**Kick-off: glass bell vacuum chamber with wobble stick**

Materials and biology labs want to prod, turn and shift a sample while it is under vacuum, and to watch it from every side. They already own pumped baseplates. We will offer a bench-top glass bell with a wobble stick: a hand-moved tool that works through the top.

**Fits onto:** flat baseplates 250 mm across, finished to Ra 0.8, with pump, vent and gauge ports inside a 120 mm circle. The bell must not overhang the plate or be fixed to it. Tools are straight needles, 2 mm in shank and 50 mm long.

**Targets**
- Samples up to 135 mm across and 125 mm tall, with the withdrawn tool clear above them.
- The tip reaches every point within 45 mm of centre, from the plate to 75 mm above it.
- The tool spins without end and stays where it is left. Its depth can be limited. A needle must never strike the glass.
- At the handle: under 5 N to swing, under 15 N to slide. 15 N sideways anywhere on the handle bends nothing.
- 0.1 mbar within two minutes on a 1 l/s pump. Leak under 0.002 mbar l/s while the tool moves.
- Structure carries full atmospheric pressure with a factor of at least 4.
- At most 8 kg, since one person lifts it. At most 750 mm tall with the tool withdrawn, to work inside a guard cupboard.
- Room temperature, air and dry nitrogen only, never baked.
- A technician changes seals and glass with hand tools. Overtightening must not crack the glass.

**Business:** 50 a year, at a middle price: solid laboratory equipment, well below ultra-high-vacuum gear.

**Means:** we are a small instrument maker with welding, sheet work, milling, turning, grinding and printing. Outside firms supply castings, mouldings, glasswork, rubber, plating and standard hardware.

**Design reasoning**

**What the air and the hand do**

The air load sets the chamber and the hand load sets the stick. On a seal of 163 mm mean diameter the air presses the lid with 0.101 MPa × 20,870 mm² = 2.1 kN. The hand may push 15 N at the end of a long lever. The tip must travel from the plate to above 125 mm and lean far enough to reach 45 mm off centre at 75 mm height.

**A glass tube between two steel plates**

A blown bell jar would need a ground, bored boss in its dome, and one chip scraps it all. I use a straight borosilicate tube between a lid and an open base ring, both 304 stainless, so the glass can be replaced alone.

The tube is 170 mm outside with a 7 mm wall, 171 mm long. A 150 mm tube with the same wall has a 136 mm bore. Less a 1.5 mm steel lip all round, that opens to 133 mm, too small for the sample. The larger tube allows a 153 mm opening.

Hoop stress is only 0.101 × 85 / 7 = 1.2 MPa, in compression. The wall earns its thickness at the ends, where it leaves a flat face about 6 mm wide for a 5 mm seal cord.

**Keeping the spanner off the glass**

Four rods hold the bell together for lifting. If their nuts squeezed the glass directly, 3 N m on an M6 nut would give about 3 / (0.2 × 0.006) = 2.5 kN a rod, or 10 kN in all. The end seals need only about 2.3 kN by estimate, so the glass would be driven onto steel.

So each rod carries a thin stop nut under the lid, locked at a gauged height. The top nuts clamp the lid onto these. Each glass end then stays 0.6 mm off its recess floor, and the cord is squeezed from 5 to 3.9 mm, or 22%. While the stop nuts hold, more torque only grips the lid harder. A 3 mm O-ring around each end centres the glass.

**Plates as thick as their grooves**

Lid and ring are 12.7 mm thick. The ring has a 3 mm recess and a 3.3 mm groove above, and a 3.9 mm dovetail below, which leaves 2.5 mm between them. A 20 mm lid would add 2.2 kg and break the 8 kg limit.

For a solid lid on its seal, with 11.2 mm left under the housing groove, stress is 1.24 × 0.101 × 81.5² / 11.2² = 6.6 MPa. The centre hole doubles that to 13 MPa. Tripled again at the stud holes it is 40 MPa, a fifth of yield. Once the seal relaxes, the stop nuts' 196 mm circle carries the lid, and the same steps give 9.0 × 2 × 3 = 54 MPa.

The dovetail's 4.5 mm mouth holds the 5 mm baseplate cord in when the bell is lifted.

**Getting a moving stick through the lid**

A welded bellows leaks least, but fixed to the stick it stops endless spin, and with over 120 mm of travel it would be a costly piece. At 0.1 mbar greased O-rings are enough. A ball takes the tilt, and a gland screwed into the ball takes slide and spin.

**A ball that stays put**

The 25.4 mm stainless ball could sit directly on its O-ring. That seal has only 0.45 mm of squeeze, so a hard side push could open it. Instead two PTFE rings carry the ball, and the seal on the equator only seals.

A second O-ring, squeezed from 2.5 to 1.9 mm, presses the upper PTFE ring down and follows wear. I estimate 110 N of preload and 0.5 N m of drag. The weight to be held, with the stick out and leaning 20 degrees, is (0.056 kg × 0.400 m + 0.055 kg × 0.185 m) × 9.81 × sin 20° = 0.11 N m.

The housing is a stack on six M5 studs: spacer body, seat ring and cap. The body lifts the ball so that the withdrawn tool holder hangs only 0.8 mm below the lid. Body and seat ring could be one piece with one seal fewer. I keep the precise seat a short part that can be replaced alone.

With a plain round bore, the polished ball would have to be held in a soft collet whenever the O-ring under the gland is changed. So the bore through its foot is a hexagon for a 6 mm key, and a spanner turns the gland. The hexagon is 7 mm across its corners, which leaves a rim for the tool holder's 8 mm end face to stop against.

**A stick seal that cannot be crushed**

The gland is brass, because a stainless guide could gall on a stainless stick. Two small O-rings sit in its top under a brass follower. The bore of their seat squeezes them 18%. The knurled gland nut stops on the gland's hexagon with that seat 85% full, so it cannot crush them.

**Stick, reach and stops**

The stick is 4.75 mm 17-4PH, aged. Fully drawn out, 15 N at the handle's end acts 406 mm from the guide: 15 × 406 / 10.5 mm³ = 580 MPa, half of yield. A 3 mm stick would see about 2,300 MPa.

The handle's middle stands 258 mm from the ball. Set close above the gland, at 70 mm, it would need 0.5 / 0.07 = 7 N to swing.

Tilt ends at 20 degrees, where the gland's neck meets the cap. Outward travel is 142 mm, ending when the tool holder meets the ball. A clamped collar ends the inward stroke. It normally stops the needle 1 mm above the plate at centre. Set 8 mm higher, it lets the tip touch the plate out to 55 mm.

**Fifty a year: lathe, mill and stock sizes**

This volume does not pay for casting or moulding tools. The plates are cut as blanks, turned on both sides and milled. Housing pieces, ball, gland parts, rods, handle and PTFE rings are turned from bar. The ball's hexagon is broached on the lathe, through into the thread's drilled hole. The stick is ground after ageing. The glass is cut from drawn tube and ground at the ends. In return, bores open to one side, threads have run-outs, and blind holes on the air side leave a floor.

FKM O-rings, studs, nuts, washers and set screws are bought in standard sizes.

**Building it up**

1. Fit the bottom seal and rods to the ring. Set the stop nuts' tops 173.2 mm above the ring and lock them.
2. Lay in the lower glass seal and press in the glass with its centring rings.
3. Hold the ball with a 6 mm key in its foot and screw in the gland. Stack the housing on the lid and tighten its six nuts.
4. Feed stick, holder and needle up from below. Add stick seals, follower, gland nut, collar and handle.
5. Lower the lid with its seal and tighten the four nuts crosswise to 3 N m.

**Against the brief**

- Baseplate: met. The lid is 222 mm across, and the 153 mm opening clears the ports.
- Sample: met. The withdrawn tip stands 143 mm above the plate.
- Reach: met, 55 mm at the plate and 51 mm at 75 mm height.
- Spin and depth limit: met. Nothing in the gland limits the turn, and the collar can be clamped to end the inward stroke anywhere in the 142 mm of travel.
- Needle off the glass: met. At full tilt a straight needle passes 2 mm inside the glass, or about 1 mm with all play taken up, and would meet the steel ring first.
- Holding position, swing force (about 2 N) and slide force (6 to 10 N): estimates, to be tested.
- 15 N sideways: met, at half the stick's yield.
- Pump-down: to be tested. The ideal time is 3.4 l / 1 l/s × ln 10,000 = 31 s, before outgassing.
- Leak: to be tested.
- Factor of 4: not shown. It is about 5 at the lid's stud holes on a fresh seal, but 205 / 54 = 3.8 on the stop nuts. The lid needs a full stress calculation there, and more thickness if that stays under 4.
- Mass: met, 7.2 kg. Height: met, 644 mm.
- Temperature and gases: met. Bare brass rules out baking.
- Service with hand tools: met for the glass, the ball seal and the stick seals. Met too for the O-ring between gland and ball, with the stick out, by a 6 mm hexagon key and a 9/16 in spanner.
- Overtightening: not shown. The 0.6 mm gaps save the glass while the stop nuts hold, but the torque that strips or shifts them must still be found.
- Price: not costed; parts and hours must be priced before release.

Weak spots that stay open:
- A full hand against the tilt stop bends the stick, and from about 60 N the PTFE rings yield. The buyer must be asked how hard users push; well above 15 N, both must be made stronger.
- With the collar set high, the needle can be driven into the plate near the centre. This needs a sprung holder, or the buyer's consent to a marked plate.
- Only the bell's weight starts the baseplate seal. If that fails on trial, a softer cord is needed.
- Chipped glass is still a danger, so it must be checked before each use and pumped behind a guard. The bell has none of its own, so the buyer must confirm both.

design.py (build123d, millimetres) builds the pieces and their assembly, and ends with product, the parts list, where each made piece names the folder of its shop programs. Its other words: bodies: what moves as one, the first standing still; joins: how the copies of a body hold; joints: a tree, each at 0 in the pose drawn; after: joints that move first; holds_by: the pair that keeps a setting, or hand, or load; stops: copies that meet at the end of a range; followers: pushed along until they touch; order: each copy with the way it comes from, and how far; show: about six seconds of the product at work; comes_out: pulls right out; pushed: stays until it is moved on; yearly: how many are made in a year; spec: the ratings, loads, sizes and flows of such a product; turn: leaves its place by turning.

FILE: design.py
"""Glass vacuum chamber with a wobble stick: an open-bottomed bell for a flat baseplate."""
from math import acos, cos, degrees, radians, tan

from build123d import *


# O-rings, bore and cord. Each has a film of PFPE vacuum grease, as have the ball and the stick
# Static seals are squeezed 22 to 25 % and sliding ones 15 to 18 %, all to a metal stop; they are drawn round
BASE_SEAL = (170, 5)  # squeezed on the user's baseplate once the bell is pumped down
GLASS_SEAL = (158, 5)  # as fitted
GLASS_SEAL_FREE = 155  # stretched 2 %, so that it stays in the lid's groove
CENTRING_RING, CENTRING_RING_FREE = (169.5, 3), 165  # centres each end of the glass, clear of the steel
HOUSING_SEAL = (37, 2)
BALL_SEAL = (25, 3)  # on the ball's equator, where it carries no load
PRELOAD_RING = (25, 2.5)  # the spring behind the upper bearing ring
GLAND_SEAL = (10, 1.5)
STICK_SEAL = (4.5, 1.5)

# Chamber
EDGE, SMALL_EDGE = 0.5, 0.3
PLATE_T, LID_D, RING_D, RING_BORE = 12.7, 222, 210, 153
GLASS_D, GLASS_WALL, GLASS_H = 170, 7, 171  # stock borosilicate tube
BAND_D, BAND_H = CENTRING_RING[0], 2  # ground round at both ends of the glass; its step backs the centring ring
RECESS_D, RECESS_H = 174.7, 3  # takes the glass and its centring ring, in base ring and lid
RECESS_LEAD_D, RECESS_LEAD_H = 175.5, 0.7
GLASS_GAP = 0.6  # above the floor of each recess, with the lid on its stop nuts
GLASS_GROOVE_W, GLASS_GROOVE_H = 6.4, 3.3
DOVETAIL_W, DOVETAIL_H, DOVETAIL_ANGLE = 9, 3.9, 60  # keeps the baseplate seal in
DROP_HOLE_D = 8.8  # way in for the dovetail cutter, narrower than the groove's floor
ROD_N, ROD_CIRCLE, ROD_D, ROD_L = 4, 196, 6.35, 194
ROD_THREAD, ROD_PITCH, ROD_CLEAR = 6, 1, 6.6  # ISO M6
ROD_HEAD_L = 19
STOP_POCKET_D, STOP_POCKET_H = 13, 7  # under the lid, for the stop nuts that it is clamped on
FOOT_THREAD, FOOT_PITCH, FOOT_L, FOOT_RELIEF_D = 5, 0.8, 7, 3.9  # ISO M5, driven home by two nuts jammed on the top end
ROD_TAP_H, ROD_DRILL_H = 8.4, 9.8
WASHER_BORE, WASHER_D, WASHER_T = 6.4, 25, 1.5  # M6 penny washer

# Ball housing
HOUSING_D, BODY_H, SEAT_H, CAP_H = 60, 14, 7, 13
THROAT_D = 33
HOUSING_GROOVE_W, HOUSING_GROOVE_H = 2.7, 1.5
STUD_N, STUD_CIRCLE, STUD_START, STUD_L = 6, 50, 30, 50
STUD_THREAD, STUD_PITCH, STUD_CLEAR, STUD_WASHER_T = 5, 0.8, 5.5, 1
STUD_SUNK, STUD_TAP_H, STUD_DRILL_H = 6, 7.5, 9
BALL_D, BALL_TOP, BALL_FOOT = 25.4, 10.5, 11  # flats from the centre
BALL_KEY_AF = 6.05  # hexagon through the foot: a 6 mm key holds the ball, and the stick passes
BALL_RISE = 2.5  # centre above the seam under the cap
SEAT_POCKET_D, SEAT_LEAD_D, SEAT_LEAD_H = 30.5, 31.7, 1.2  # one bore holds both bearing rings and the seal between them
SEAT_BORE = 24.5  # 0.9 clear of the ball
BEARING_FACE, BEARING_BACK = 2, 6  # from the ball's centre
BEARING_PLAY, BALL_PLAY = 0.05, 0.04
NOTCH_W, NOTCH_R = 2, 13.4  # vents the room between seal and bearing ring
PRELOAD_GAP = 1.9  # 110 N on the bedded rings: 0.5 Nm of drag against 0.11 Nm of weight
CAP_POCKET_D, CAP_LIP_H = 35, 1.2
REGISTER_PLAY, REGISTER_GAP = 0.1, 0.3  # of the seat ring in the cap's pocket
TILT = 14.5
TILT_MAX = 20  # keeps the needle off the glass

# Gland, heights from its shoulder on the ball
GLAND_THREAD, GLAND_PITCH, RELIEF_D, RELIEF_W = 10, 0.75, 8.9, 1.5  # ISO fine thread at both ends
NECK_D, NECK_H, HEX_AF, HEX_TOP, GLAND_TOP = 14, 4, 14.29, 10, 17.5  # 9/16 in hexagon bar
SPIGOT_L, LAND_L, GLAND_SEAT_D = 13.5, 2, 12.3
VENT_D = 1.2  # from the thread relief into the bore, so that no air is trapped
GLAND_CORE, BALL_TAP_H, BALL_DRILL_H = 9.3, 15, 16.5
GUIDE_BORE, PACKING_D, PACKING_H, PACKING_CONE = 4.8, 7.2, 5.5, 31
PACKING_N, PACKING_PITCH, PACKING_RISE = 2, 1.65, 0.5  # O-rings on the stick, spread by their squeeze
GLAND_LEAD_D, GLAND_LEAD_H, PACKING_LEAD_D, PACKING_LEAD_H = 12.9, 0.5, 7.9, 0.7  # lead-ins for the O-rings
FOLLOWER_D, FOLLOWER_H, FOLLOWER_BORE = 7.1, 5.5, 4.9
FLANGE_D, FLANGE_T = 8.8, 2.6
NUT_D, NUT_H = 12.5, 12  # screwed tight on the hexagon, which leaves the O-rings' seat 85 % full
NUT_BORE, NUT_TAP_H, NUT_DRILL_H = 5.2, 9.2, 10.4

# Stick
STICK_D, STICK_L = 4.75, 403
STICK_THREAD, STICK_PITCH, STICK_END_L = 3, 0.5, 8
STICK_RELIEF_D, LEAD_IN_D, LEAD_IN_L = 2.3, 4.4, 0.6
HANDLE_D, HANDLE_H = 22, 55
HANDLE_SOCKET_H = 8  # on the stick's full diameter, so that the thread is not bent
HANDLE_TAP_H, HANDLE_DRILL_H = 17, 18.5
COLLAR_D, COLLAR_H, COLLAR_SCREW, COLLAR_SCREW_L, COLLAR_TURN = 14, 7, 4, 5, -70
COLLAR_PITCH, SOFT_TIP = 0.7, (2.5, 0.8)  # the screw's brass tip does not mark the stick's sealing face
HOLDER_D, HOLDER_H, HOLDER_SCREW = 9, 26, 3
PIN_D, PIN_L, SOCKET_D, SOCKET_H = 2.95, 11, 3, 11.5  # the stick's end in the holder
WAIST_D, WAIST_W = 2.35, 3  # on the pin: the holder's screw stands in it
NEEDLE_SCREW_Z, STICK_SCREW_Z, HOLDER_SCREW_L = 6.5, 20, 4
TOOL_BORE, NEEDLE_D, NEEDLE_L, POINT_D, POINT_L = 2.1, 2, 50, 0.4, 4

# Standard fasteners: bore, width and height
LID_NUT, STUD_NUT = (ROD_THREAD, 10, 5.2), (STUD_THREAD, 8, 4.7)  # ISO 4032
STOP_NUT = (ROD_THREAD, 10, 3.2)  # ISO 4035
STUD_WASHER = (5.3, 10, STUD_WASHER_T)  # ISO 7089

# Heights above the baseplate
RING_Z = BASE_SEAL[1] - DOVETAIL_H
RING_TOP = RING_Z + PLATE_T
GLASS_SUNK = RECESS_H - GLASS_GAP
LID_Z = RING_TOP + GLASS_H - 2 * GLASS_SUNK
LID_TOP = LID_Z + PLATE_T
SEAT_Z = LID_TOP + BODY_H
CAP_Z = SEAT_Z + SEAT_H
PIVOT_Z = CAP_Z + BALL_RISE
GLASS_SEAL_SUNK = RECESS_H + (GLASS_GROOVE_H - GLASS_GAP) / 2

# Places along the stick, from the ball's centre
NUT_S = BALL_TOP + HEX_TOP
FOLLOWER_S = NUT_S + NUT_DRILL_H - FOLLOWER_H
COLLAR_S = NUT_S + NUT_H
STICK_SEAL_S = BALL_TOP + GLAND_TOP - PACKING_H + PACKING_RISE
STROKE = 142  # until the tool holder meets the ball
PLUNGE = 8  # further in with the collar reset: the needle reaches the baseplate 55 off centre, and still clears the ring
HOLDER_S = -BALL_FOOT - STROKE - HOLDER_H
STICK_S = HOLDER_S + HOLDER_H - PIN_L
HANDLE_S = STICK_S + STICK_L - HANDLE_SOCKET_H

# Flares that follow the stick at full tilt; the cap's mouth stops the gland's neck
FLARE = 2 * tan(radians(TILT_MAX))
LID_FLARE_D = THROAT_D + PLATE_T * FLARE
MOUTH_D = NECK_D / cos(radians(TILT_MAX)) + (CAP_H - BALL_RISE) * FLARE
LIP_D = MOUTH_D - CAP_LIP_H * FLARE

# Sizes that follow from the others
SEAT_POCKET_H = BEARING_BACK - BALL_RISE
CAP_POCKET_H = BALL_RISE + BEARING_BACK + PRELOAD_GAP
REGISTER_D, REGISTER_H = CAP_POCKET_D - REGISTER_PLAY, CAP_POCKET_H - REGISTER_GAP
BEARING_D, CUP_D = SEAT_POCKET_D - BEARING_PLAY, BALL_D + BALL_PLAY
VENT_Z = -LAND_L - RELIEF_W / 2
WAIST_Z = HOLDER_S + STICK_SCREW_Z - STICK_S
PACKING_SLOPE = tan(radians(PACKING_CONE)) / 2
FOLLOWER_CONE_D = FOLLOWER_D - 2 * SMALL_EDGE
HEX_CORNERS = HEX_AF / cos(radians(30))
HEX_CHAMFER = (HEX_CORNERS - NECK_D) / 2 * tan(radians(30))
CUT = Mode.SUBTRACT


def disc(d, z0, z1, mode=Mode.ADD):
    with Locations((0, 0, (z0 + z1) / 2)):
        Cylinder(d / 2, z1 - z0, mode=mode)


def taper(d0, d1, z0, z1, mode=Mode.ADD):
    with Locations((0, 0, (z0 + z1) / 2)):
        Cone(d0 / 2, d1 / 2, z1 - z0, mode=mode)


def side_hole(d, z, depth):
    with Locations((depth / 2, 0, z)):
        Cylinder(d / 2, depth, rotation=(0, 90, 0), mode=CUT)


def rims(piece, d):
    """The round edges of that diameter, lowest first."""
    return piece.edges().filter_by(GeomType.CIRCLE).filter_by(lambda e: abs(2 * e.radius - d) < 0.001).sort_by(Axis.Z)


def rod_places():
    return PolarLocations(ROD_CIRCLE / 2, ROD_N)


def stud_places():
    return PolarLocations(STUD_CIRCLE / 2, STUD_N, STUD_START)


def annulus(bore, width):
    Circle(bore / 2 + width)
    Circle(bore / 2, mode=CUT)


def make_base_ring():
    track = sum(BASE_SEAL) / 2
    with BuildPart() as ring:
        with BuildSketch():
            annulus(RING_BORE, (RING_D - RING_BORE) / 2)
        extrude(amount=PLATE_T)
        disc(RECESS_D, PLATE_T - RECESS_H, PLATE_T, CUT)
        taper(RECESS_D, RECESS_LEAD_D, PLATE_T - RECESS_LEAD_H, PLATE_T, CUT)
        chamfer(rims(ring, RING_D) + rims(ring, RING_BORE), EDGE)
        with BuildSketch(Plane.XY.offset(PLATE_T - RECESS_H)):
            annulus(GLASS_SEAL[0], GLASS_GROOVE_W)
        extrude(amount=-GLASS_GROOVE_H, mode=CUT)
        with BuildSketch(Plane.XZ):
            with Locations((track, DOVETAIL_H / 2)):
                Trapezoid(DOVETAIL_W, DOVETAIL_H, DOVETAIL_ANGLE, rotation=180)
        revolve(axis=Axis.Z, mode=CUT)
        with Locations((track, 0)):
            disc(DROP_HOLE_D, 0, DOVETAIL_H, CUT)
        with rod_places():
            disc(FOOT_THREAD, PLATE_T - ROD_TAP_H, PLATE_T, CUT)
            disc(FOOT_THREAD - FOOT_PITCH, PLATE_T - ROD_DRILL_H, PLATE_T, CUT)
    return ring.part


def make_lid():
    with BuildPart() as lid:
        disc(LID_D, 0, PLATE_T)
        chamfer(rims(lid, LID_D), EDGE)
        disc(RECESS_D, 0, RECESS_H, CUT)
        taper(RECESS_LEAD_D, RECESS_D, 0, RECESS_LEAD_H, CUT)
        disc(RING_BORE, 0, RECESS_H)
        taper(LID_FLARE_D, THROAT_D, 0, PLATE_T, CUT)
        with BuildSketch(Plane.XY.offset(RECESS_H)):
            annulus(GLASS_SEAL[0], GLASS_GROOVE_W)
        extrude(amount=GLASS_GROOVE_H, mode=CUT)
        with BuildSketch(Plane.XY.offset(PLATE_T)):
            annulus(HOUSING_SEAL[0], HOUSING_GROOVE_W)
        extrude(amount=-HOUSING_GROOVE_H, mode=CUT)
        with rod_places():
            Hole(ROD_CLEAR / 2)
            disc(STOP_POCKET_D, 0, STOP_POCKET_H, CUT)
        with stud_places():
            disc(STUD_THREAD, PLATE_T - STUD_TAP_H, PLATE_T, CUT)
            disc(STUD_THREAD - STUD_PITCH, PLATE_T - STUD_DRILL_H, PLATE_T, CUT)
    return lid.part


def make_glass_cylinder():
    bore = GLASS_D - 2 * GLASS_WALL
    with BuildPart() as glass:
        disc(BAND_D, 0, GLASS_H)
        chamfer(rims(glass, BAND_D), SMALL_EDGE)
        disc(GLASS_D, BAND_H, GLASS_H - BAND_H)
        Hole(bore / 2)
        chamfer(rims(glass, bore), SMALL_EDGE)
    return glass.part


def make_tie_rod():
    with BuildPart() as rod:
        disc(FOOT_THREAD, 0, FOOT_L - RELIEF_W)
        disc(FOOT_RELIEF_D, FOOT_L - RELIEF_W, FOOT_L)
        disc(ROD_D, FOOT_L, ROD_L - ROD_HEAD_L)
        disc(ROD_THREAD, ROD_L - ROD_HEAD_L, ROD_L)
        chamfer(rims(rod, FOOT_THREAD)[0], EDGE)
        chamfer(rims(rod, ROD_THREAD)[-1], 0.7 * ROD_PITCH)
    return rod.part


def make_socket_body():
    with BuildPart() as body:
        disc(HOUSING_D, 0, BODY_H)
        Hole(THROAT_D / 2)
        chamfer(rims(body, HOUSING_D) + rims(body, THROAT_D), SMALL_EDGE)
        with BuildSketch(Plane.XY.offset(BODY_H)):
            annulus(HOUSING_SEAL[0], HOUSING_GROOVE_W)
        extrude(amount=-HOUSING_GROOVE_H, mode=CUT)
        with stud_places():
            Hole(STUD_CLEAR / 2)
    return body.part


def make_seat_ring():
    top = SEAT_H + REGISTER_H
    with BuildPart() as seat:
        disc(HOUSING_D, 0, SEAT_H)
        disc(REGISTER_D, SEAT_H, top)
        Hole(SEAT_BORE / 2)
        disc(SEAT_POCKET_D, SEAT_H - SEAT_POCKET_H, top, CUT)
        taper(SEAT_POCKET_D, SEAT_LEAD_D, top - SEAT_LEAD_H, top, CUT)
        chamfer([*rims(seat, HOUSING_D), rims(seat, SEAT_BORE)[0], rims(seat, REGISTER_D)[-1]], SMALL_EDGE)
        with stud_places():
            Hole(STUD_CLEAR / 2)
    return seat.part


def make_socket_cap():
    with BuildPart() as cap:
        disc(HOUSING_D, 0, CAP_H)
        Hole(LIP_D / 2)
        disc(CAP_POCKET_D, 0, CAP_POCKET_H, CUT)
        taper(LIP_D, MOUTH_D, CAP_H - CAP_LIP_H, CAP_H, CUT)
        chamfer([*rims(cap, HOUSING_D), rims(cap, CAP_POCKET_D)[0]], SMALL_EDGE)
        with stud_places():
            Hole(STUD_CLEAR / 2)
    return cap.part


def make_bearing_ring():
    with BuildPart() as bearing:
        disc(BEARING_D, BEARING_FACE, BEARING_BACK)
        chamfer(rims(bearing, BEARING_D), SMALL_EDGE)
        Sphere(CUP_D / 2, mode=CUT)
        with BuildSketch():
            with Locations((0, NOTCH_R / 2)):
                SlotOverall(NOTCH_R, NOTCH_W, rotation=90)
        extrude(amount=BEARING_BACK, mode=CUT)
    return bearing.part


def make_pivot_ball():
    floor = BALL_TOP - BALL_DRILL_H
    with BuildPart() as ball:
        Sphere(BALL_D / 2)
        disc(2 * BALL_D, -BALL_FOOT, BALL_TOP, Mode.INTERSECT)
        with BuildSketch(Plane.XY.offset(-BALL_FOOT)):
            RegularPolygon(BALL_KEY_AF / 2, 6, major_radius=False)
        extrude(amount=BALL_FOOT, mode=CUT)
        disc(GLAND_CORE, floor, BALL_TOP, CUT)
        disc(GLAND_THREAD, BALL_TOP - BALL_TAP_H, BALL_TOP, CUT)
        disc(GLAND_SEAT_D, BALL_TOP - LAND_L, BALL_TOP, CUT)
        taper(GLAND_SEAT_D, GLAND_LEAD_D, BALL_TOP - GLAND_LEAD_H, BALL_TOP, CUT)
    return ball.part


def make_gland_body():
    floor = GLAND_TOP - PACKING_H
    with BuildPart() as gland:
        taper(NECK_D, HEX_CORNERS, NECK_H, NECK_H + HEX_CHAMFER)
        disc(HEX_CORNERS + 1, NECK_H + HEX_CHAMFER, HEX_TOP - HEX_CHAMFER)
        taper(HEX_CORNERS, NECK_D, HEX_TOP - HEX_CHAMFER, HEX_TOP)
        with BuildSketch():
            RegularPolygon(HEX_CORNERS / 2, 6)
        extrude(amount=GLAND_TOP, mode=Mode.INTERSECT)
        disc(NECK_D, 0, NECK_H)
        disc(GLAND_THREAD, -LAND_L, 0)
        disc(RELIEF_D, -SPIGOT_L, GLAND_TOP)
        disc(GLAND_THREAD, -SPIGOT_L, -LAND_L - RELIEF_W)
        disc(GLAND_THREAD, HEX_TOP + RELIEF_W, GLAND_TOP)
        chamfer([rims(gland, GLAND_THREAD)[end] for end in (0, -1)], EDGE)
        Hole(GUIDE_BORE / 2)
        disc(PACKING_D, floor, GLAND_TOP, CUT)
        taper(PACKING_D, PACKING_LEAD_D, GLAND_TOP - PACKING_LEAD_H, GLAND_TOP, CUT)
        taper(0, PACKING_D, floor - PACKING_D * PACKING_SLOPE, floor, CUT)
        with Locations(Rot(0, 0, 90)):
            side_hole(VENT_D, VENT_Z, GLAND_THREAD)
    return gland.part


def make_follower():
    with BuildPart() as follower:
        disc(FOLLOWER_D, 0, FOLLOWER_H)
        disc(FLANGE_D, FOLLOWER_H - FLANGE_T, FOLLOWER_H)
        Hole(FOLLOWER_BORE / 2)
        taper(FOLLOWER_CONE_D, 0, 0, FOLLOWER_CONE_D * PACKING_SLOPE, CUT)  # wedges the O-ring onto the stick
    return follower.part


def make_gland_nut():
    with BuildPart() as nut:
        disc(NUT_D, 0, NUT_H)  # knurled, drawn plain
        chamfer(rims(nut, NUT_D), SMALL_EDGE)
        Hole(NUT_BORE / 2)
        disc(GLAND_CORE, 0, NUT_DRILL_H, CUT)
        disc(GLAND_THREAD, 0, NUT_TAP_H, CUT)
    return nut.part


def make_stick():
    with BuildPart() as stick:
        disc(WAIST_D, 0, PIN_L)
        disc(PIN_D, 0, WAIST_Z - WAIST_W / 2)
        disc(PIN_D, WAIST_Z + WAIST_W / 2, PIN_L)
        chamfer(rims(stick, PIN_D)[0], SMALL_EDGE)
        disc(STICK_D, PIN_L, STICK_L - LEAD_IN_L)
        taper(STICK_D, LEAD_IN_D, STICK_L - LEAD_IN_L, STICK_L)
        disc(STICK_RELIEF_D, STICK_L, STICK_L + RELIEF_W)
        disc(STICK_THREAD, STICK_L + RELIEF_W, STICK_L + STICK_END_L)
        chamfer(rims(stick, STICK_THREAD)[-1], EDGE)
    return stick.part


def make_handle():
    with BuildPart() as handle:
        disc(HANDLE_D, 0, HANDLE_H)
        chamfer(rims(handle, HANDLE_D), EDGE)
        disc(STICK_THREAD - STICK_PITCH, 0, HANDLE_DRILL_H, CUT)
        disc(STICK_THREAD, 0, HANDLE_TAP_H, CUT)
        disc(GUIDE_BORE, 0, HANDLE_SOCKET_H, CUT)
    return handle.part


def make_depth_collar():
    with BuildPart() as collar:
        disc(COLLAR_D, 0, COLLAR_H)
        chamfer(rims(collar, COLLAR_D), EDGE)
        Hole(GUIDE_BORE / 2)
        side_hole(COLLAR_SCREW, COLLAR_H / 2, COLLAR_D)
    return collar.part


def make_tool_holder():
    with BuildPart() as holder:
        disc(HOLDER_D, 0, HOLDER_H)
        chamfer(rims(holder, HOLDER_D), EDGE)
        Hole(TOOL_BORE / 2)  # through, so that no air is trapped
        disc(SOCKET_D, HOLDER_H - SOCKET_H, HOLDER_H, CUT)
        for z in (NEEDLE_SCREW_Z, STICK_SCREW_Z):
            side_hole(HOLDER_SCREW, z, HOLDER_D)
    return holder.part


def make_needle():
    with BuildPart() as needle:
        taper(POINT_D, NEEDLE_D, 0, POINT_L)
        disc(NEEDLE_D, POINT_L, NEEDLE_L)
    return needle.part


def make_o_ring(bore, cord):
    with BuildPart() as ring:
        Torus((bore + cord) / 2, cord / 2)
    return ring.part


def make_washer(bore, d, t):
    with BuildPart() as washer:
        disc(d, 0, t)
        Hole(bore / 2)
    return washer.part


def make_nut(thread, flats, h):
    corners = flats / cos(radians(30))
    with BuildPart() as nut:
        disc(corners, 0, h)
        chamfer(rims(nut, corners), (corners - flats) / 2)
        with BuildSketch():
            RegularPolygon(corners / 2, 6)
            Circle(thread / 2, mode=CUT)
        extrude(amount=h, mode=Mode.INTERSECT)
    return nut.part


def make_stud():
    with BuildPart() as stud:
        disc(STUD_THREAD, -STUD_L, 0)
        chamfer(rims(stud, STUD_THREAD), EDGE)
    return stud.part


def make_set_screw(thread, length, tip_d=0, tip_l=0):
    with BuildPart() as screw:
        disc(thread, tip_l - length, 0)
        chamfer(rims(screw, thread)[0], thread / 8)
        if tip_l:
            disc(tip_d, -length, tip_l - length)
        with BuildSketch():
            RegularPolygon(thread / 4, 6, major_radius=False)
        extrude(amount=-0.4 * length, mode=CUT)
    return screw.part


def height(z):
    return Pos(0, 0, z)


def on_stick(s, turn=0):
    return height(PIVOT_Z) * Rot(0, TILT, 0) * height(s) * Rot(0, 0, turn)


def across_stick(s, turn, reach):
    return on_stick(s, turn) * Pos(reach, 0, 0) * Rot(0, 90, 0)


if __name__ == "__main__":
    tie_rod, rod_washer, rod_nut = make_tie_rod(), make_washer(WASHER_BORE, WASHER_D, WASHER_T), make_nut(*LID_NUT)
    stud, stud_washer, stud_nut = make_stud(), make_washer(*STUD_WASHER), make_nut(*STUD_NUT)
    glass_seal, housing_seal, stick_seal = make_o_ring(*GLASS_SEAL), make_o_ring(*HOUSING_SEAL), make_o_ring(*STICK_SEAL)
    stop_nut, centring_ring, bearing_ring = make_nut(*STOP_NUT), make_o_ring(*CENTRING_RING), make_bearing_ring()
    collar_screw = make_set_screw(COLLAR_SCREW, COLLAR_SCREW_L, *SOFT_TIP)
    holder_screw = make_set_screw(HOLDER_SCREW, HOLDER_SCREW_L)
    assembly = Compound(children=[
        height(RING_Z) * make_base_ring(),  # Base ring-1
        height(BASE_SEAL[1] / 2) * make_o_ring(*BASE_SEAL),  # Base O-ring-1
        *[height(z) * glass_seal for z in (RING_TOP - GLASS_SEAL_SUNK, LID_Z + GLASS_SEAL_SUNK)],  # Glass O-ring
        height(RING_TOP - GLASS_SUNK) * make_glass_cylinder(),  # Glass cylinder-1
        *[height(z) * centring_ring for z in (RING_TOP - RECESS_H / 2, LID_Z + RECESS_H / 2)],  # Centring O-ring
        height(LID_Z) * make_lid(),  # Lid-1
        *[at * height(RING_TOP - FOOT_L) * tie_rod for at in rod_places()],  # Tie rod
        *[at * height(LID_Z + STOP_POCKET_H - STOP_NUT[2]) * stop_nut for at in rod_places()],  # Stop nut
        *[at * height(LID_TOP) * rod_washer for at in rod_places()],  # Lid washer
        *[at * height(LID_TOP + WASHER_T) * rod_nut for at in rod_places()],  # Lid nut
        *[height(z - HOUSING_GROOVE_H / 2) * housing_seal for z in (LID_TOP, SEAT_Z)],  # Housing O-ring
        height(LID_TOP) * make_socket_body(),  # Socket body-1
        height(SEAT_Z) * make_seat_ring(),  # Seat ring-1
        height(PIVOT_Z) * make_o_ring(*BALL_SEAL),  # Ball O-ring-1
        *[height(PIVOT_Z) * Rot(flip, 0, 0) * bearing_ring for flip in (180, 0)],  # Bearing ring
        height(PIVOT_Z + BEARING_BACK + PRELOAD_GAP / 2) * make_o_ring(*PRELOAD_RING),  # Preload O-ring-1
        height(CAP_Z) * make_socket_cap(),  # Socket cap-1
        *[at * height(LID_TOP - STUD_SUNK + STUD_L) * stud for at in stud_places()],  # Stud
        *[at * height(CAP_Z + CAP_H) * stud_washer for at in stud_places()],  # Stud washer
        *[at * height(CAP_Z + CAP_H + STUD_WASHER_T) * stud_nut for at in stud_places()],  # Stud nut
        on_stick(0) * make_pivot_ball(),  # Pivot ball-1
        on_stick(BALL_TOP - LAND_L / 2) * make_o_ring(*GLAND_SEAL),  # Gland O-ring-1
        on_stick(BALL_TOP) * make_gland_body(),  # Gland body-1
        *[on_stick(STICK_SEAL_S + i * PACKING_PITCH) * stick_seal for i in range(PACKING_N)],  # Stick O-ring
        on_stick(FOLLOWER_S) * make_follower(),  # Follower-1
        on_stick(NUT_S) * make_gland_nut(),  # Gland nut-1
        on_stick(STICK_S) * make_stick(),  # Stick-1
        on_stick(HANDLE_S) * make_handle(),  # Handle-1
        on_stick(COLLAR_S, COLLAR_TURN) * make_depth_collar(),  # Depth collar-1
        across_stick(COLLAR_S + COLLAR_H / 2, COLLAR_TURN, STICK_D / 2 + COLLAR_SCREW_L) * collar_screw,  # Collar screw-1
        on_stick(HOLDER_S, 180) * make_tool_holder(),  # Tool holder-1
        across_stick(HOLDER_S + STICK_SCREW_Z, 180, WAIST_D / 2 + HOLDER_SCREW_L) * holder_screw,  # Holder screw-1
        across_stick(HOLDER_S + NEEDLE_SCREW_Z, 180, NEEDLE_D / 2 + HOLDER_SCREW_L) * holder_screw,  # Holder screw-2
        on_stick(STICK_S - NEEDLE_L) * make_needle(),  # Needle-1
    ])


def copies(name, n):
    return [f"{name}-{i + 1}" for i in range(n)]


def made(folder, material="stainless steel 304", finish="stainless steel"):
    return {"folder": folder, "material": material, "finish": finish}


def fastener(name):
    return {"bought": name, "material": "stainless steel 304", "finish": "stainless steel"}


def seal(bore, cord):
    return {"bought": f"ORING {bore}x{cord}", "material": "rubber FKM", "finish": "black rubber"}


def thread(male, d, pitch, z0, z1, x=0, y=0):
    return {"male": male, "d": d, "pitch": pitch, "from": [x, y, z0], "to": [x, y, z1]}


def put(names, way, travel):
    return {"put": [names] if isinstance(names, str) else names, "from": way, "travel": travel}


UP, DOWN, PIVOT = [0, 0, 1], [0, 0, -1], [0, 0, PIVOT_Z]
OUT = list(on_stick(0).z_axis.direction)
IN = [-v for v in OUT]
COLLAR_AXIS = on_stick(COLLAR_S + COLLAR_H / 2, COLLAR_TURN).x_axis
COLLAR_TRAVEL = HANDLE_S - COLLAR_S - COLLAR_H
FLANGE_GAP = HEX_TOP + NUT_DRILL_H - FLANGE_T - GLAND_TOP
SPRING_BACK = 0.2  # of the stick's O-rings, as the gland nut is eased
CROSS_TILT = round(degrees(acos(cos(radians(TILT_MAX)) / cos(radians(TILT)))), 1)  # what is left of the cone across the tilt

product = {
    "name": "Glass vacuum chamber with wobble stick",
    "yearly": 50,
    "pieces": {
        "Base ring": {**made("base_ring"), "threads": [
            thread(False, FOOT_THREAD, FOOT_PITCH, PLATE_T, PLATE_T - ROD_TAP_H, at.position.X, at.position.Y) for at in rod_places()]},
        "Lid": {**made("lid"), "threads": [
            thread(False, STUD_THREAD, STUD_PITCH, PLATE_T, PLATE_T - STUD_TAP_H, at.position.X, at.position.Y) for at in stud_places()]},
        "Glass cylinder": made("glass_cylinder", "borosilicate glass 3.3", "clear"),
        "Tie rod": {**made("tie_rod"), "threads": [
            thread(True, FOOT_THREAD, FOOT_PITCH, 0, FOOT_L - RELIEF_W), thread(True, ROD_THREAD, ROD_PITCH, ROD_L, ROD_L - ROD_HEAD_L)]},
        "Socket body": made("socket_body"),
        "Seat ring": made("seat_ring"),
        "Socket cap": made("socket_cap"),
        "Bearing ring": made("bearing_ring", "PTFE", "white plastic"),
        "Pivot ball": {**made("pivot_ball"), "threads": [thread(False, GLAND_THREAD, GLAND_PITCH, BALL_TOP - LAND_L, BALL_TOP - BALL_TAP_H)]},
        "Gland body": {**made("gland_body", "brass C360", "brass"), "threads": [
            thread(True, GLAND_THREAD, GLAND_PITCH, -SPIGOT_L, -LAND_L - RELIEF_W),
            thread(True, GLAND_THREAD, GLAND_PITCH, GLAND_TOP, HEX_TOP + RELIEF_W)]},
        "Follower": made("follower", "brass C360", "brass"),
        "Gland nut": {**made("gland_nut", "brass C360", "brass"), "threads": [thread(False, GLAND_THREAD, GLAND_PITCH, 0, NUT_TAP_H)]},
        "Stick": {**made("stick", "stainless steel 17-4PH"), "threads": [thread(True, STICK_THREAD, STICK_PITCH, STICK_L + STICK_END_L, STICK_L + RELIEF_W)]},
        "Handle": {**made("handle", "aluminium 6061-T6", "aluminium"), "threads": [thread(False, STICK_THREAD, STICK_PITCH, HANDLE_SOCKET_H, HANDLE_TAP_H)]},
        "Depth collar": made("depth_collar"),
        "Tool holder": made("tool_holder"),
        "Needle": made("needle", "stainless steel 17-4PH"),
        "Base O-ring": seal(*BASE_SEAL),
        "Glass O-ring": seal(GLASS_SEAL_FREE, GLASS_SEAL[1]),
        "Centring O-ring": seal(CENTRING_RING_FREE, CENTRING_RING[1]),
        "Housing O-ring": seal(*HOUSING_SEAL),
        "Ball O-ring": seal(*BALL_SEAL),
        "Preload O-ring": seal(*PRELOAD_RING),
        "Gland O-ring": seal(*GLAND_SEAL),
        "Stick O-ring": seal(*STICK_SEAL),
        "Lid washer": fastener(f"penny washer {WASHER_BORE} x {WASHER_D} x {WASHER_T}"),
        "Lid nut": fastener(f"ISO4032 M{ROD_THREAD}"),
        "Stop nut": fastener(f"ISO4035 M{ROD_THREAD}"),
        "Stud": fastener(f"ROD M{STUD_THREAD}x{STUD_L}"),
        "Stud washer": fastener(f"ISO7089 M{STUD_THREAD}"),
        "Stud nut": fastener(f"ISO4032 M{STUD_THREAD}"),
        "Collar screw": {**fastener(f"brass-tipped socket set screw M{COLLAR_SCREW}x{COLLAR_SCREW_L}"), "finish": "blackened steel",
                         "threads": [thread(True, COLLAR_SCREW, COLLAR_PITCH, 0, SOFT_TIP[1] - COLLAR_SCREW_L)]},
        "Holder screw": fastener(f"ISO4026 M{HOLDER_SCREW}x{HOLDER_SCREW_L}"),
    },
    "bodies": {
        "chamber": ["Base ring-1"],
        "ball": ["Pivot ball-1", "Gland O-ring-1", "Gland body-1", *copies("Stick O-ring", PACKING_N)],
        "follower": ["Follower-1"],
        "nut": ["Gland nut-1"],
        "stick": ["Stick-1", "Handle-1", "Tool holder-1", "Holder screw-1", "Holder screw-2", "Needle-1"],
        "collar": ["Depth collar-1"],
        "collar screw": ["Collar screw-1"],
    },
    # Threadlocker: removable in the handle, which spins the stick both ways; permanent on rods, stop nuts and studs
    "joins": [["Handle-1", "Stick-1", "glue"],
              *[[rod, "Base ring-1", "glue"] for rod in copies("Tie rod", ROD_N)],
              *[[nut, rod, "glue"] for nut, rod in zip(copies("Stop nut", ROD_N), copies("Tie rod", ROD_N))],
              *[[name, "Lid-1", "glue"] for name in copies("Stud", STUD_N)],
              ["Centring O-ring-1", "Base ring-1", "press"], ["Centring O-ring-2", "Lid-1", "press"]],
    "joints": [
        # The ball swings anywhere in a 20 degree cone about the upright and spins without end; the ranges cut through it
        {"name": "wobble", "type": "ball", "on": "chamber", "moves": "ball", "at": PIVOT, "axis": OUT,
         "range": {"lean": [TILT - TILT_MAX, TILT + TILT_MAX], "tilt": [-CROSS_TILT, CROSS_TILT], "turn": [-180, 180]},
         "holds_by": ["Bearing ring-2", "Pivot ball-1"]},
        # The stick draws out freely; only the plunge needs the collar reset, and nearer the middle the baseplate then ends it
        {"name": "reach", "type": "turn-slide", "on": "ball", "moves": "stick", "at": PIVOT, "axis": OUT,
         "range": [-PLUNGE, STROKE], "after": {"clamp": 180, "depth.slide": PLUNGE}, "holds_by": ["Stick O-ring-1", "Stick-1"]},
        {"name": "depth", "type": "turn-slide", "on": "stick", "moves": "collar", "at": PIVOT, "axis": OUT,
         "range": [0, COLLAR_TRAVEL], "after": {"clamp": 180}, "holds_by": ["Collar screw-1", "Stick-1"]},
        {"name": "clamp", "type": "screw", "on": "collar", "moves": "collar screw", "at": list(COLLAR_AXIS.position),
         "axis": list(COLLAR_AXIS.direction), "pitch": COLLAR_PITCH, "comes_out": True,
         "range": [0, round(360 * (COLLAR_SCREW_L - SOFT_TIP[1]) / COLLAR_PITCH)]},
        # The gland nut is tight on the gland's hexagon, and is eased for less drag; off its thread it still rides on the stick
        {"name": "drag", "type": "screw", "on": "ball", "moves": "nut", "at": PIVOT, "axis": OUT, "pitch": GLAND_PITCH,
         "range": [0, 360 * (GLAND_TOP - HEX_TOP) / GLAND_PITCH], "comes_out": True, "after": {"reach.slide": 30},
         "holds_by": ["Gland nut-1", "Gland body-1"]},
        {"name": "squeeze", "type": "slide", "on": "ball", "moves": "follower", "at": PIVOT, "axis": OUT,
         "range": [-FLANGE_GAP, SPRING_BACK]},
    ],
    # The O-rings push the follower back as the nut is eased, and it lifts out once the nut is off
    "followers": [{"joint": "squeeze", "between": ["Follower-1", "Gland nut-1"], "pushed": True}],
    "stops": [
        {"joint": "drag", "at": 0, "between": ["Gland nut-1", "Gland body-1"]},
        {"joint": "clamp", "at": 0, "between": ["Collar screw-1", "Stick-1"]},
        {"joint": "depth.slide", "at": 0, "between": ["Depth collar-1", "Gland nut-1"]},
        {"joint": "depth.slide", "at": COLLAR_TRAVEL, "between": ["Depth collar-1", "Handle-1"]},
        {"joint": "reach.slide", "at": -PLUNGE, "between": ["Depth collar-1", "Gland nut-1"]},
        {"joint": "reach.slide", "at": STROKE, "between": ["Tool holder-1", "Pivot ball-1"]},
        *[{"joint": "wobble.lean", "at": TILT + side * TILT_MAX, "between": ["Gland body-1", "Socket cap-1"]} for side in (-1, 1)],
        *[{"joint": "wobble.tilt", "at": side * CROSS_TILT, "between": ["Gland body-1", "Socket cap-1"]} for side in (-1, 1)],
    ],
    "order": [
        {"put": ["Base ring-1"]},
        put("Base O-ring-1", DOWN, 10),
        put(copies("Tie rod", ROD_N), UP, 15),
        # The four stop nuts are set to one gauge bar that stands on the ring, and locked there
        put(copies("Stop nut", ROD_N), UP, 25),
        put("Glass O-ring-1", UP, 200),
        {"group": "wall", "steps": [{"put": ["Glass cylinder-1"]}, put("Centring O-ring-1", DOWN, 10), put("Centring O-ring-2", UP, 10)]},
        put("@wall", UP, 200),
        # A 6 mm key in the ball's foot holds it while the gland is tightened to its shoulder
        {"group": "pivot", "steps": [{"put": ["Gland body-1"]}, put("Gland O-ring-1", IN, 20), put("Pivot ball-1", IN, 20)]},
        {"group": "cap", "steps": [
            {"put": ["Socket cap-1"]},
            put("Preload O-ring-1", DOWN, 15),
            put("Bearing ring-2", DOWN, 15),
            {**put("@pivot", DOWN, 40), "turn": {"at": PIVOT, "axis": [0, 1, 0], "angle": -TILT}}]},
        {"group": "probe", "steps": [
            {"put": ["Stick-1"]},
            put("Tool holder-1", IN, 20),
            put("Needle-1", IN, 20),
            put(["Holder screw-1", "Holder screw-2"], list(on_stick(0, 180).x_axis.direction), 10)]},
        {"group": "head", "steps": [
            {"put": ["Lid-1"]},
            put(copies("Stud", STUD_N), UP, 15),
            *[put(name, UP, 60) for name in ("Housing O-ring-1", "Socket body-1", "Housing O-ring-2", "Seat ring-1", "Bearing ring-1",
                                                 "Ball O-ring-1", "@cap")],
            put(copies("Stud washer", STUD_N), UP, 20),
            put(copies("Stud nut", STUD_N), UP, 20),
            put("@probe", IN, 300),
            *[put(name, OUT, 240) for name in (*copies("Stick O-ring", PACKING_N), "Follower-1", "Gland nut-1", "Depth collar-1")],
            put("Collar screw-1", list(COLLAR_AXIS.direction), 10),
            put("Handle-1", OUT, 20),
            put("Glass O-ring-2", DOWN, 190)]},
        put("@head", UP, 210),
        put(copies("Lid washer", ROD_N), UP, 20),
        # 3 Nm with anti-seize: the lid is clamped on the stop nuts, and the glass bears only the O-rings' force
        put(copies("Lid nut", ROD_N), UP, 20),
    ],
    "show": [
        {"move": {"clamp": 180}, "seconds": 0.2},
        {"move": {"depth.slide": PLUNGE}, "seconds": 0.3},
        {"move": {"clamp": 0}, "seconds": 0.2},
        {"move": {"reach.slide": 90}, "seconds": 0.8},
        {"move": {"wobble.lean": 2 * TILT}, "seconds": 1},
        {"move": {"reach.slide": -PLUNGE, "reach.turn": 180}, "seconds": 1},
        {"move": {"reach.slide": 40, "wobble.lean": TILT, "wobble.tilt": 13}, "seconds": 1},
        {"move": {"wobble.tilt": -13}, "seconds": 1},
        {"move": {"reach.slide": 0, "reach.turn": 0, "wobble.lean": 0, "wobble.tilt": 0, "drag": 0}, "seconds": 1},
        {"move": {"clamp": 180}, "seconds": 0.1},
        {"move": {"depth.slide": 0}, "seconds": 0.2},
        {"move": {"clamp": 0}, "seconds": 0.1},
    ],
    "spec": {
        "size": [LID_D, LID_D, 495], "grams": 7200, "mbar": 0.1, "range_c": [10, 80], "meets": ["air", "N2"],
        "vacuum": ["Base ring-1", "Glass cylinder-1", "Lid-1", "Socket body-1", "Seat ring-1", "Pivot ball-1", "Gland body-1",
                   "Stick-1", "Tool holder-1", "Needle-1", *copies("Holder screw", 2), "Base O-ring-1", "Ball O-ring-1", "Gland O-ring-1",
                   "Bearing ring-1", "Stick O-ring-1", *copies("Glass O-ring", 2), *copies("Housing O-ring", 2)],
        # Air leaves through the open base; pump, vent and gauge ports belong to the user's baseplate
        "flows": [{"of": "air", "bar": -1, "in": [10, 0, LID_TOP], "out": [0, 0, RING_TOP], "bore": 10}],
        "loads": [{"on": "Lid-1", "newtons": 2100, "way": DOWN}, {"in": "Glass cylinder-1", "bar": -1}],
        "mates": [["Base ring-1", "flat plate 230", [0, 0, RING_Z], DOWN]],  # any flat baseplate of 230 or more, to no flange standard
    },
}
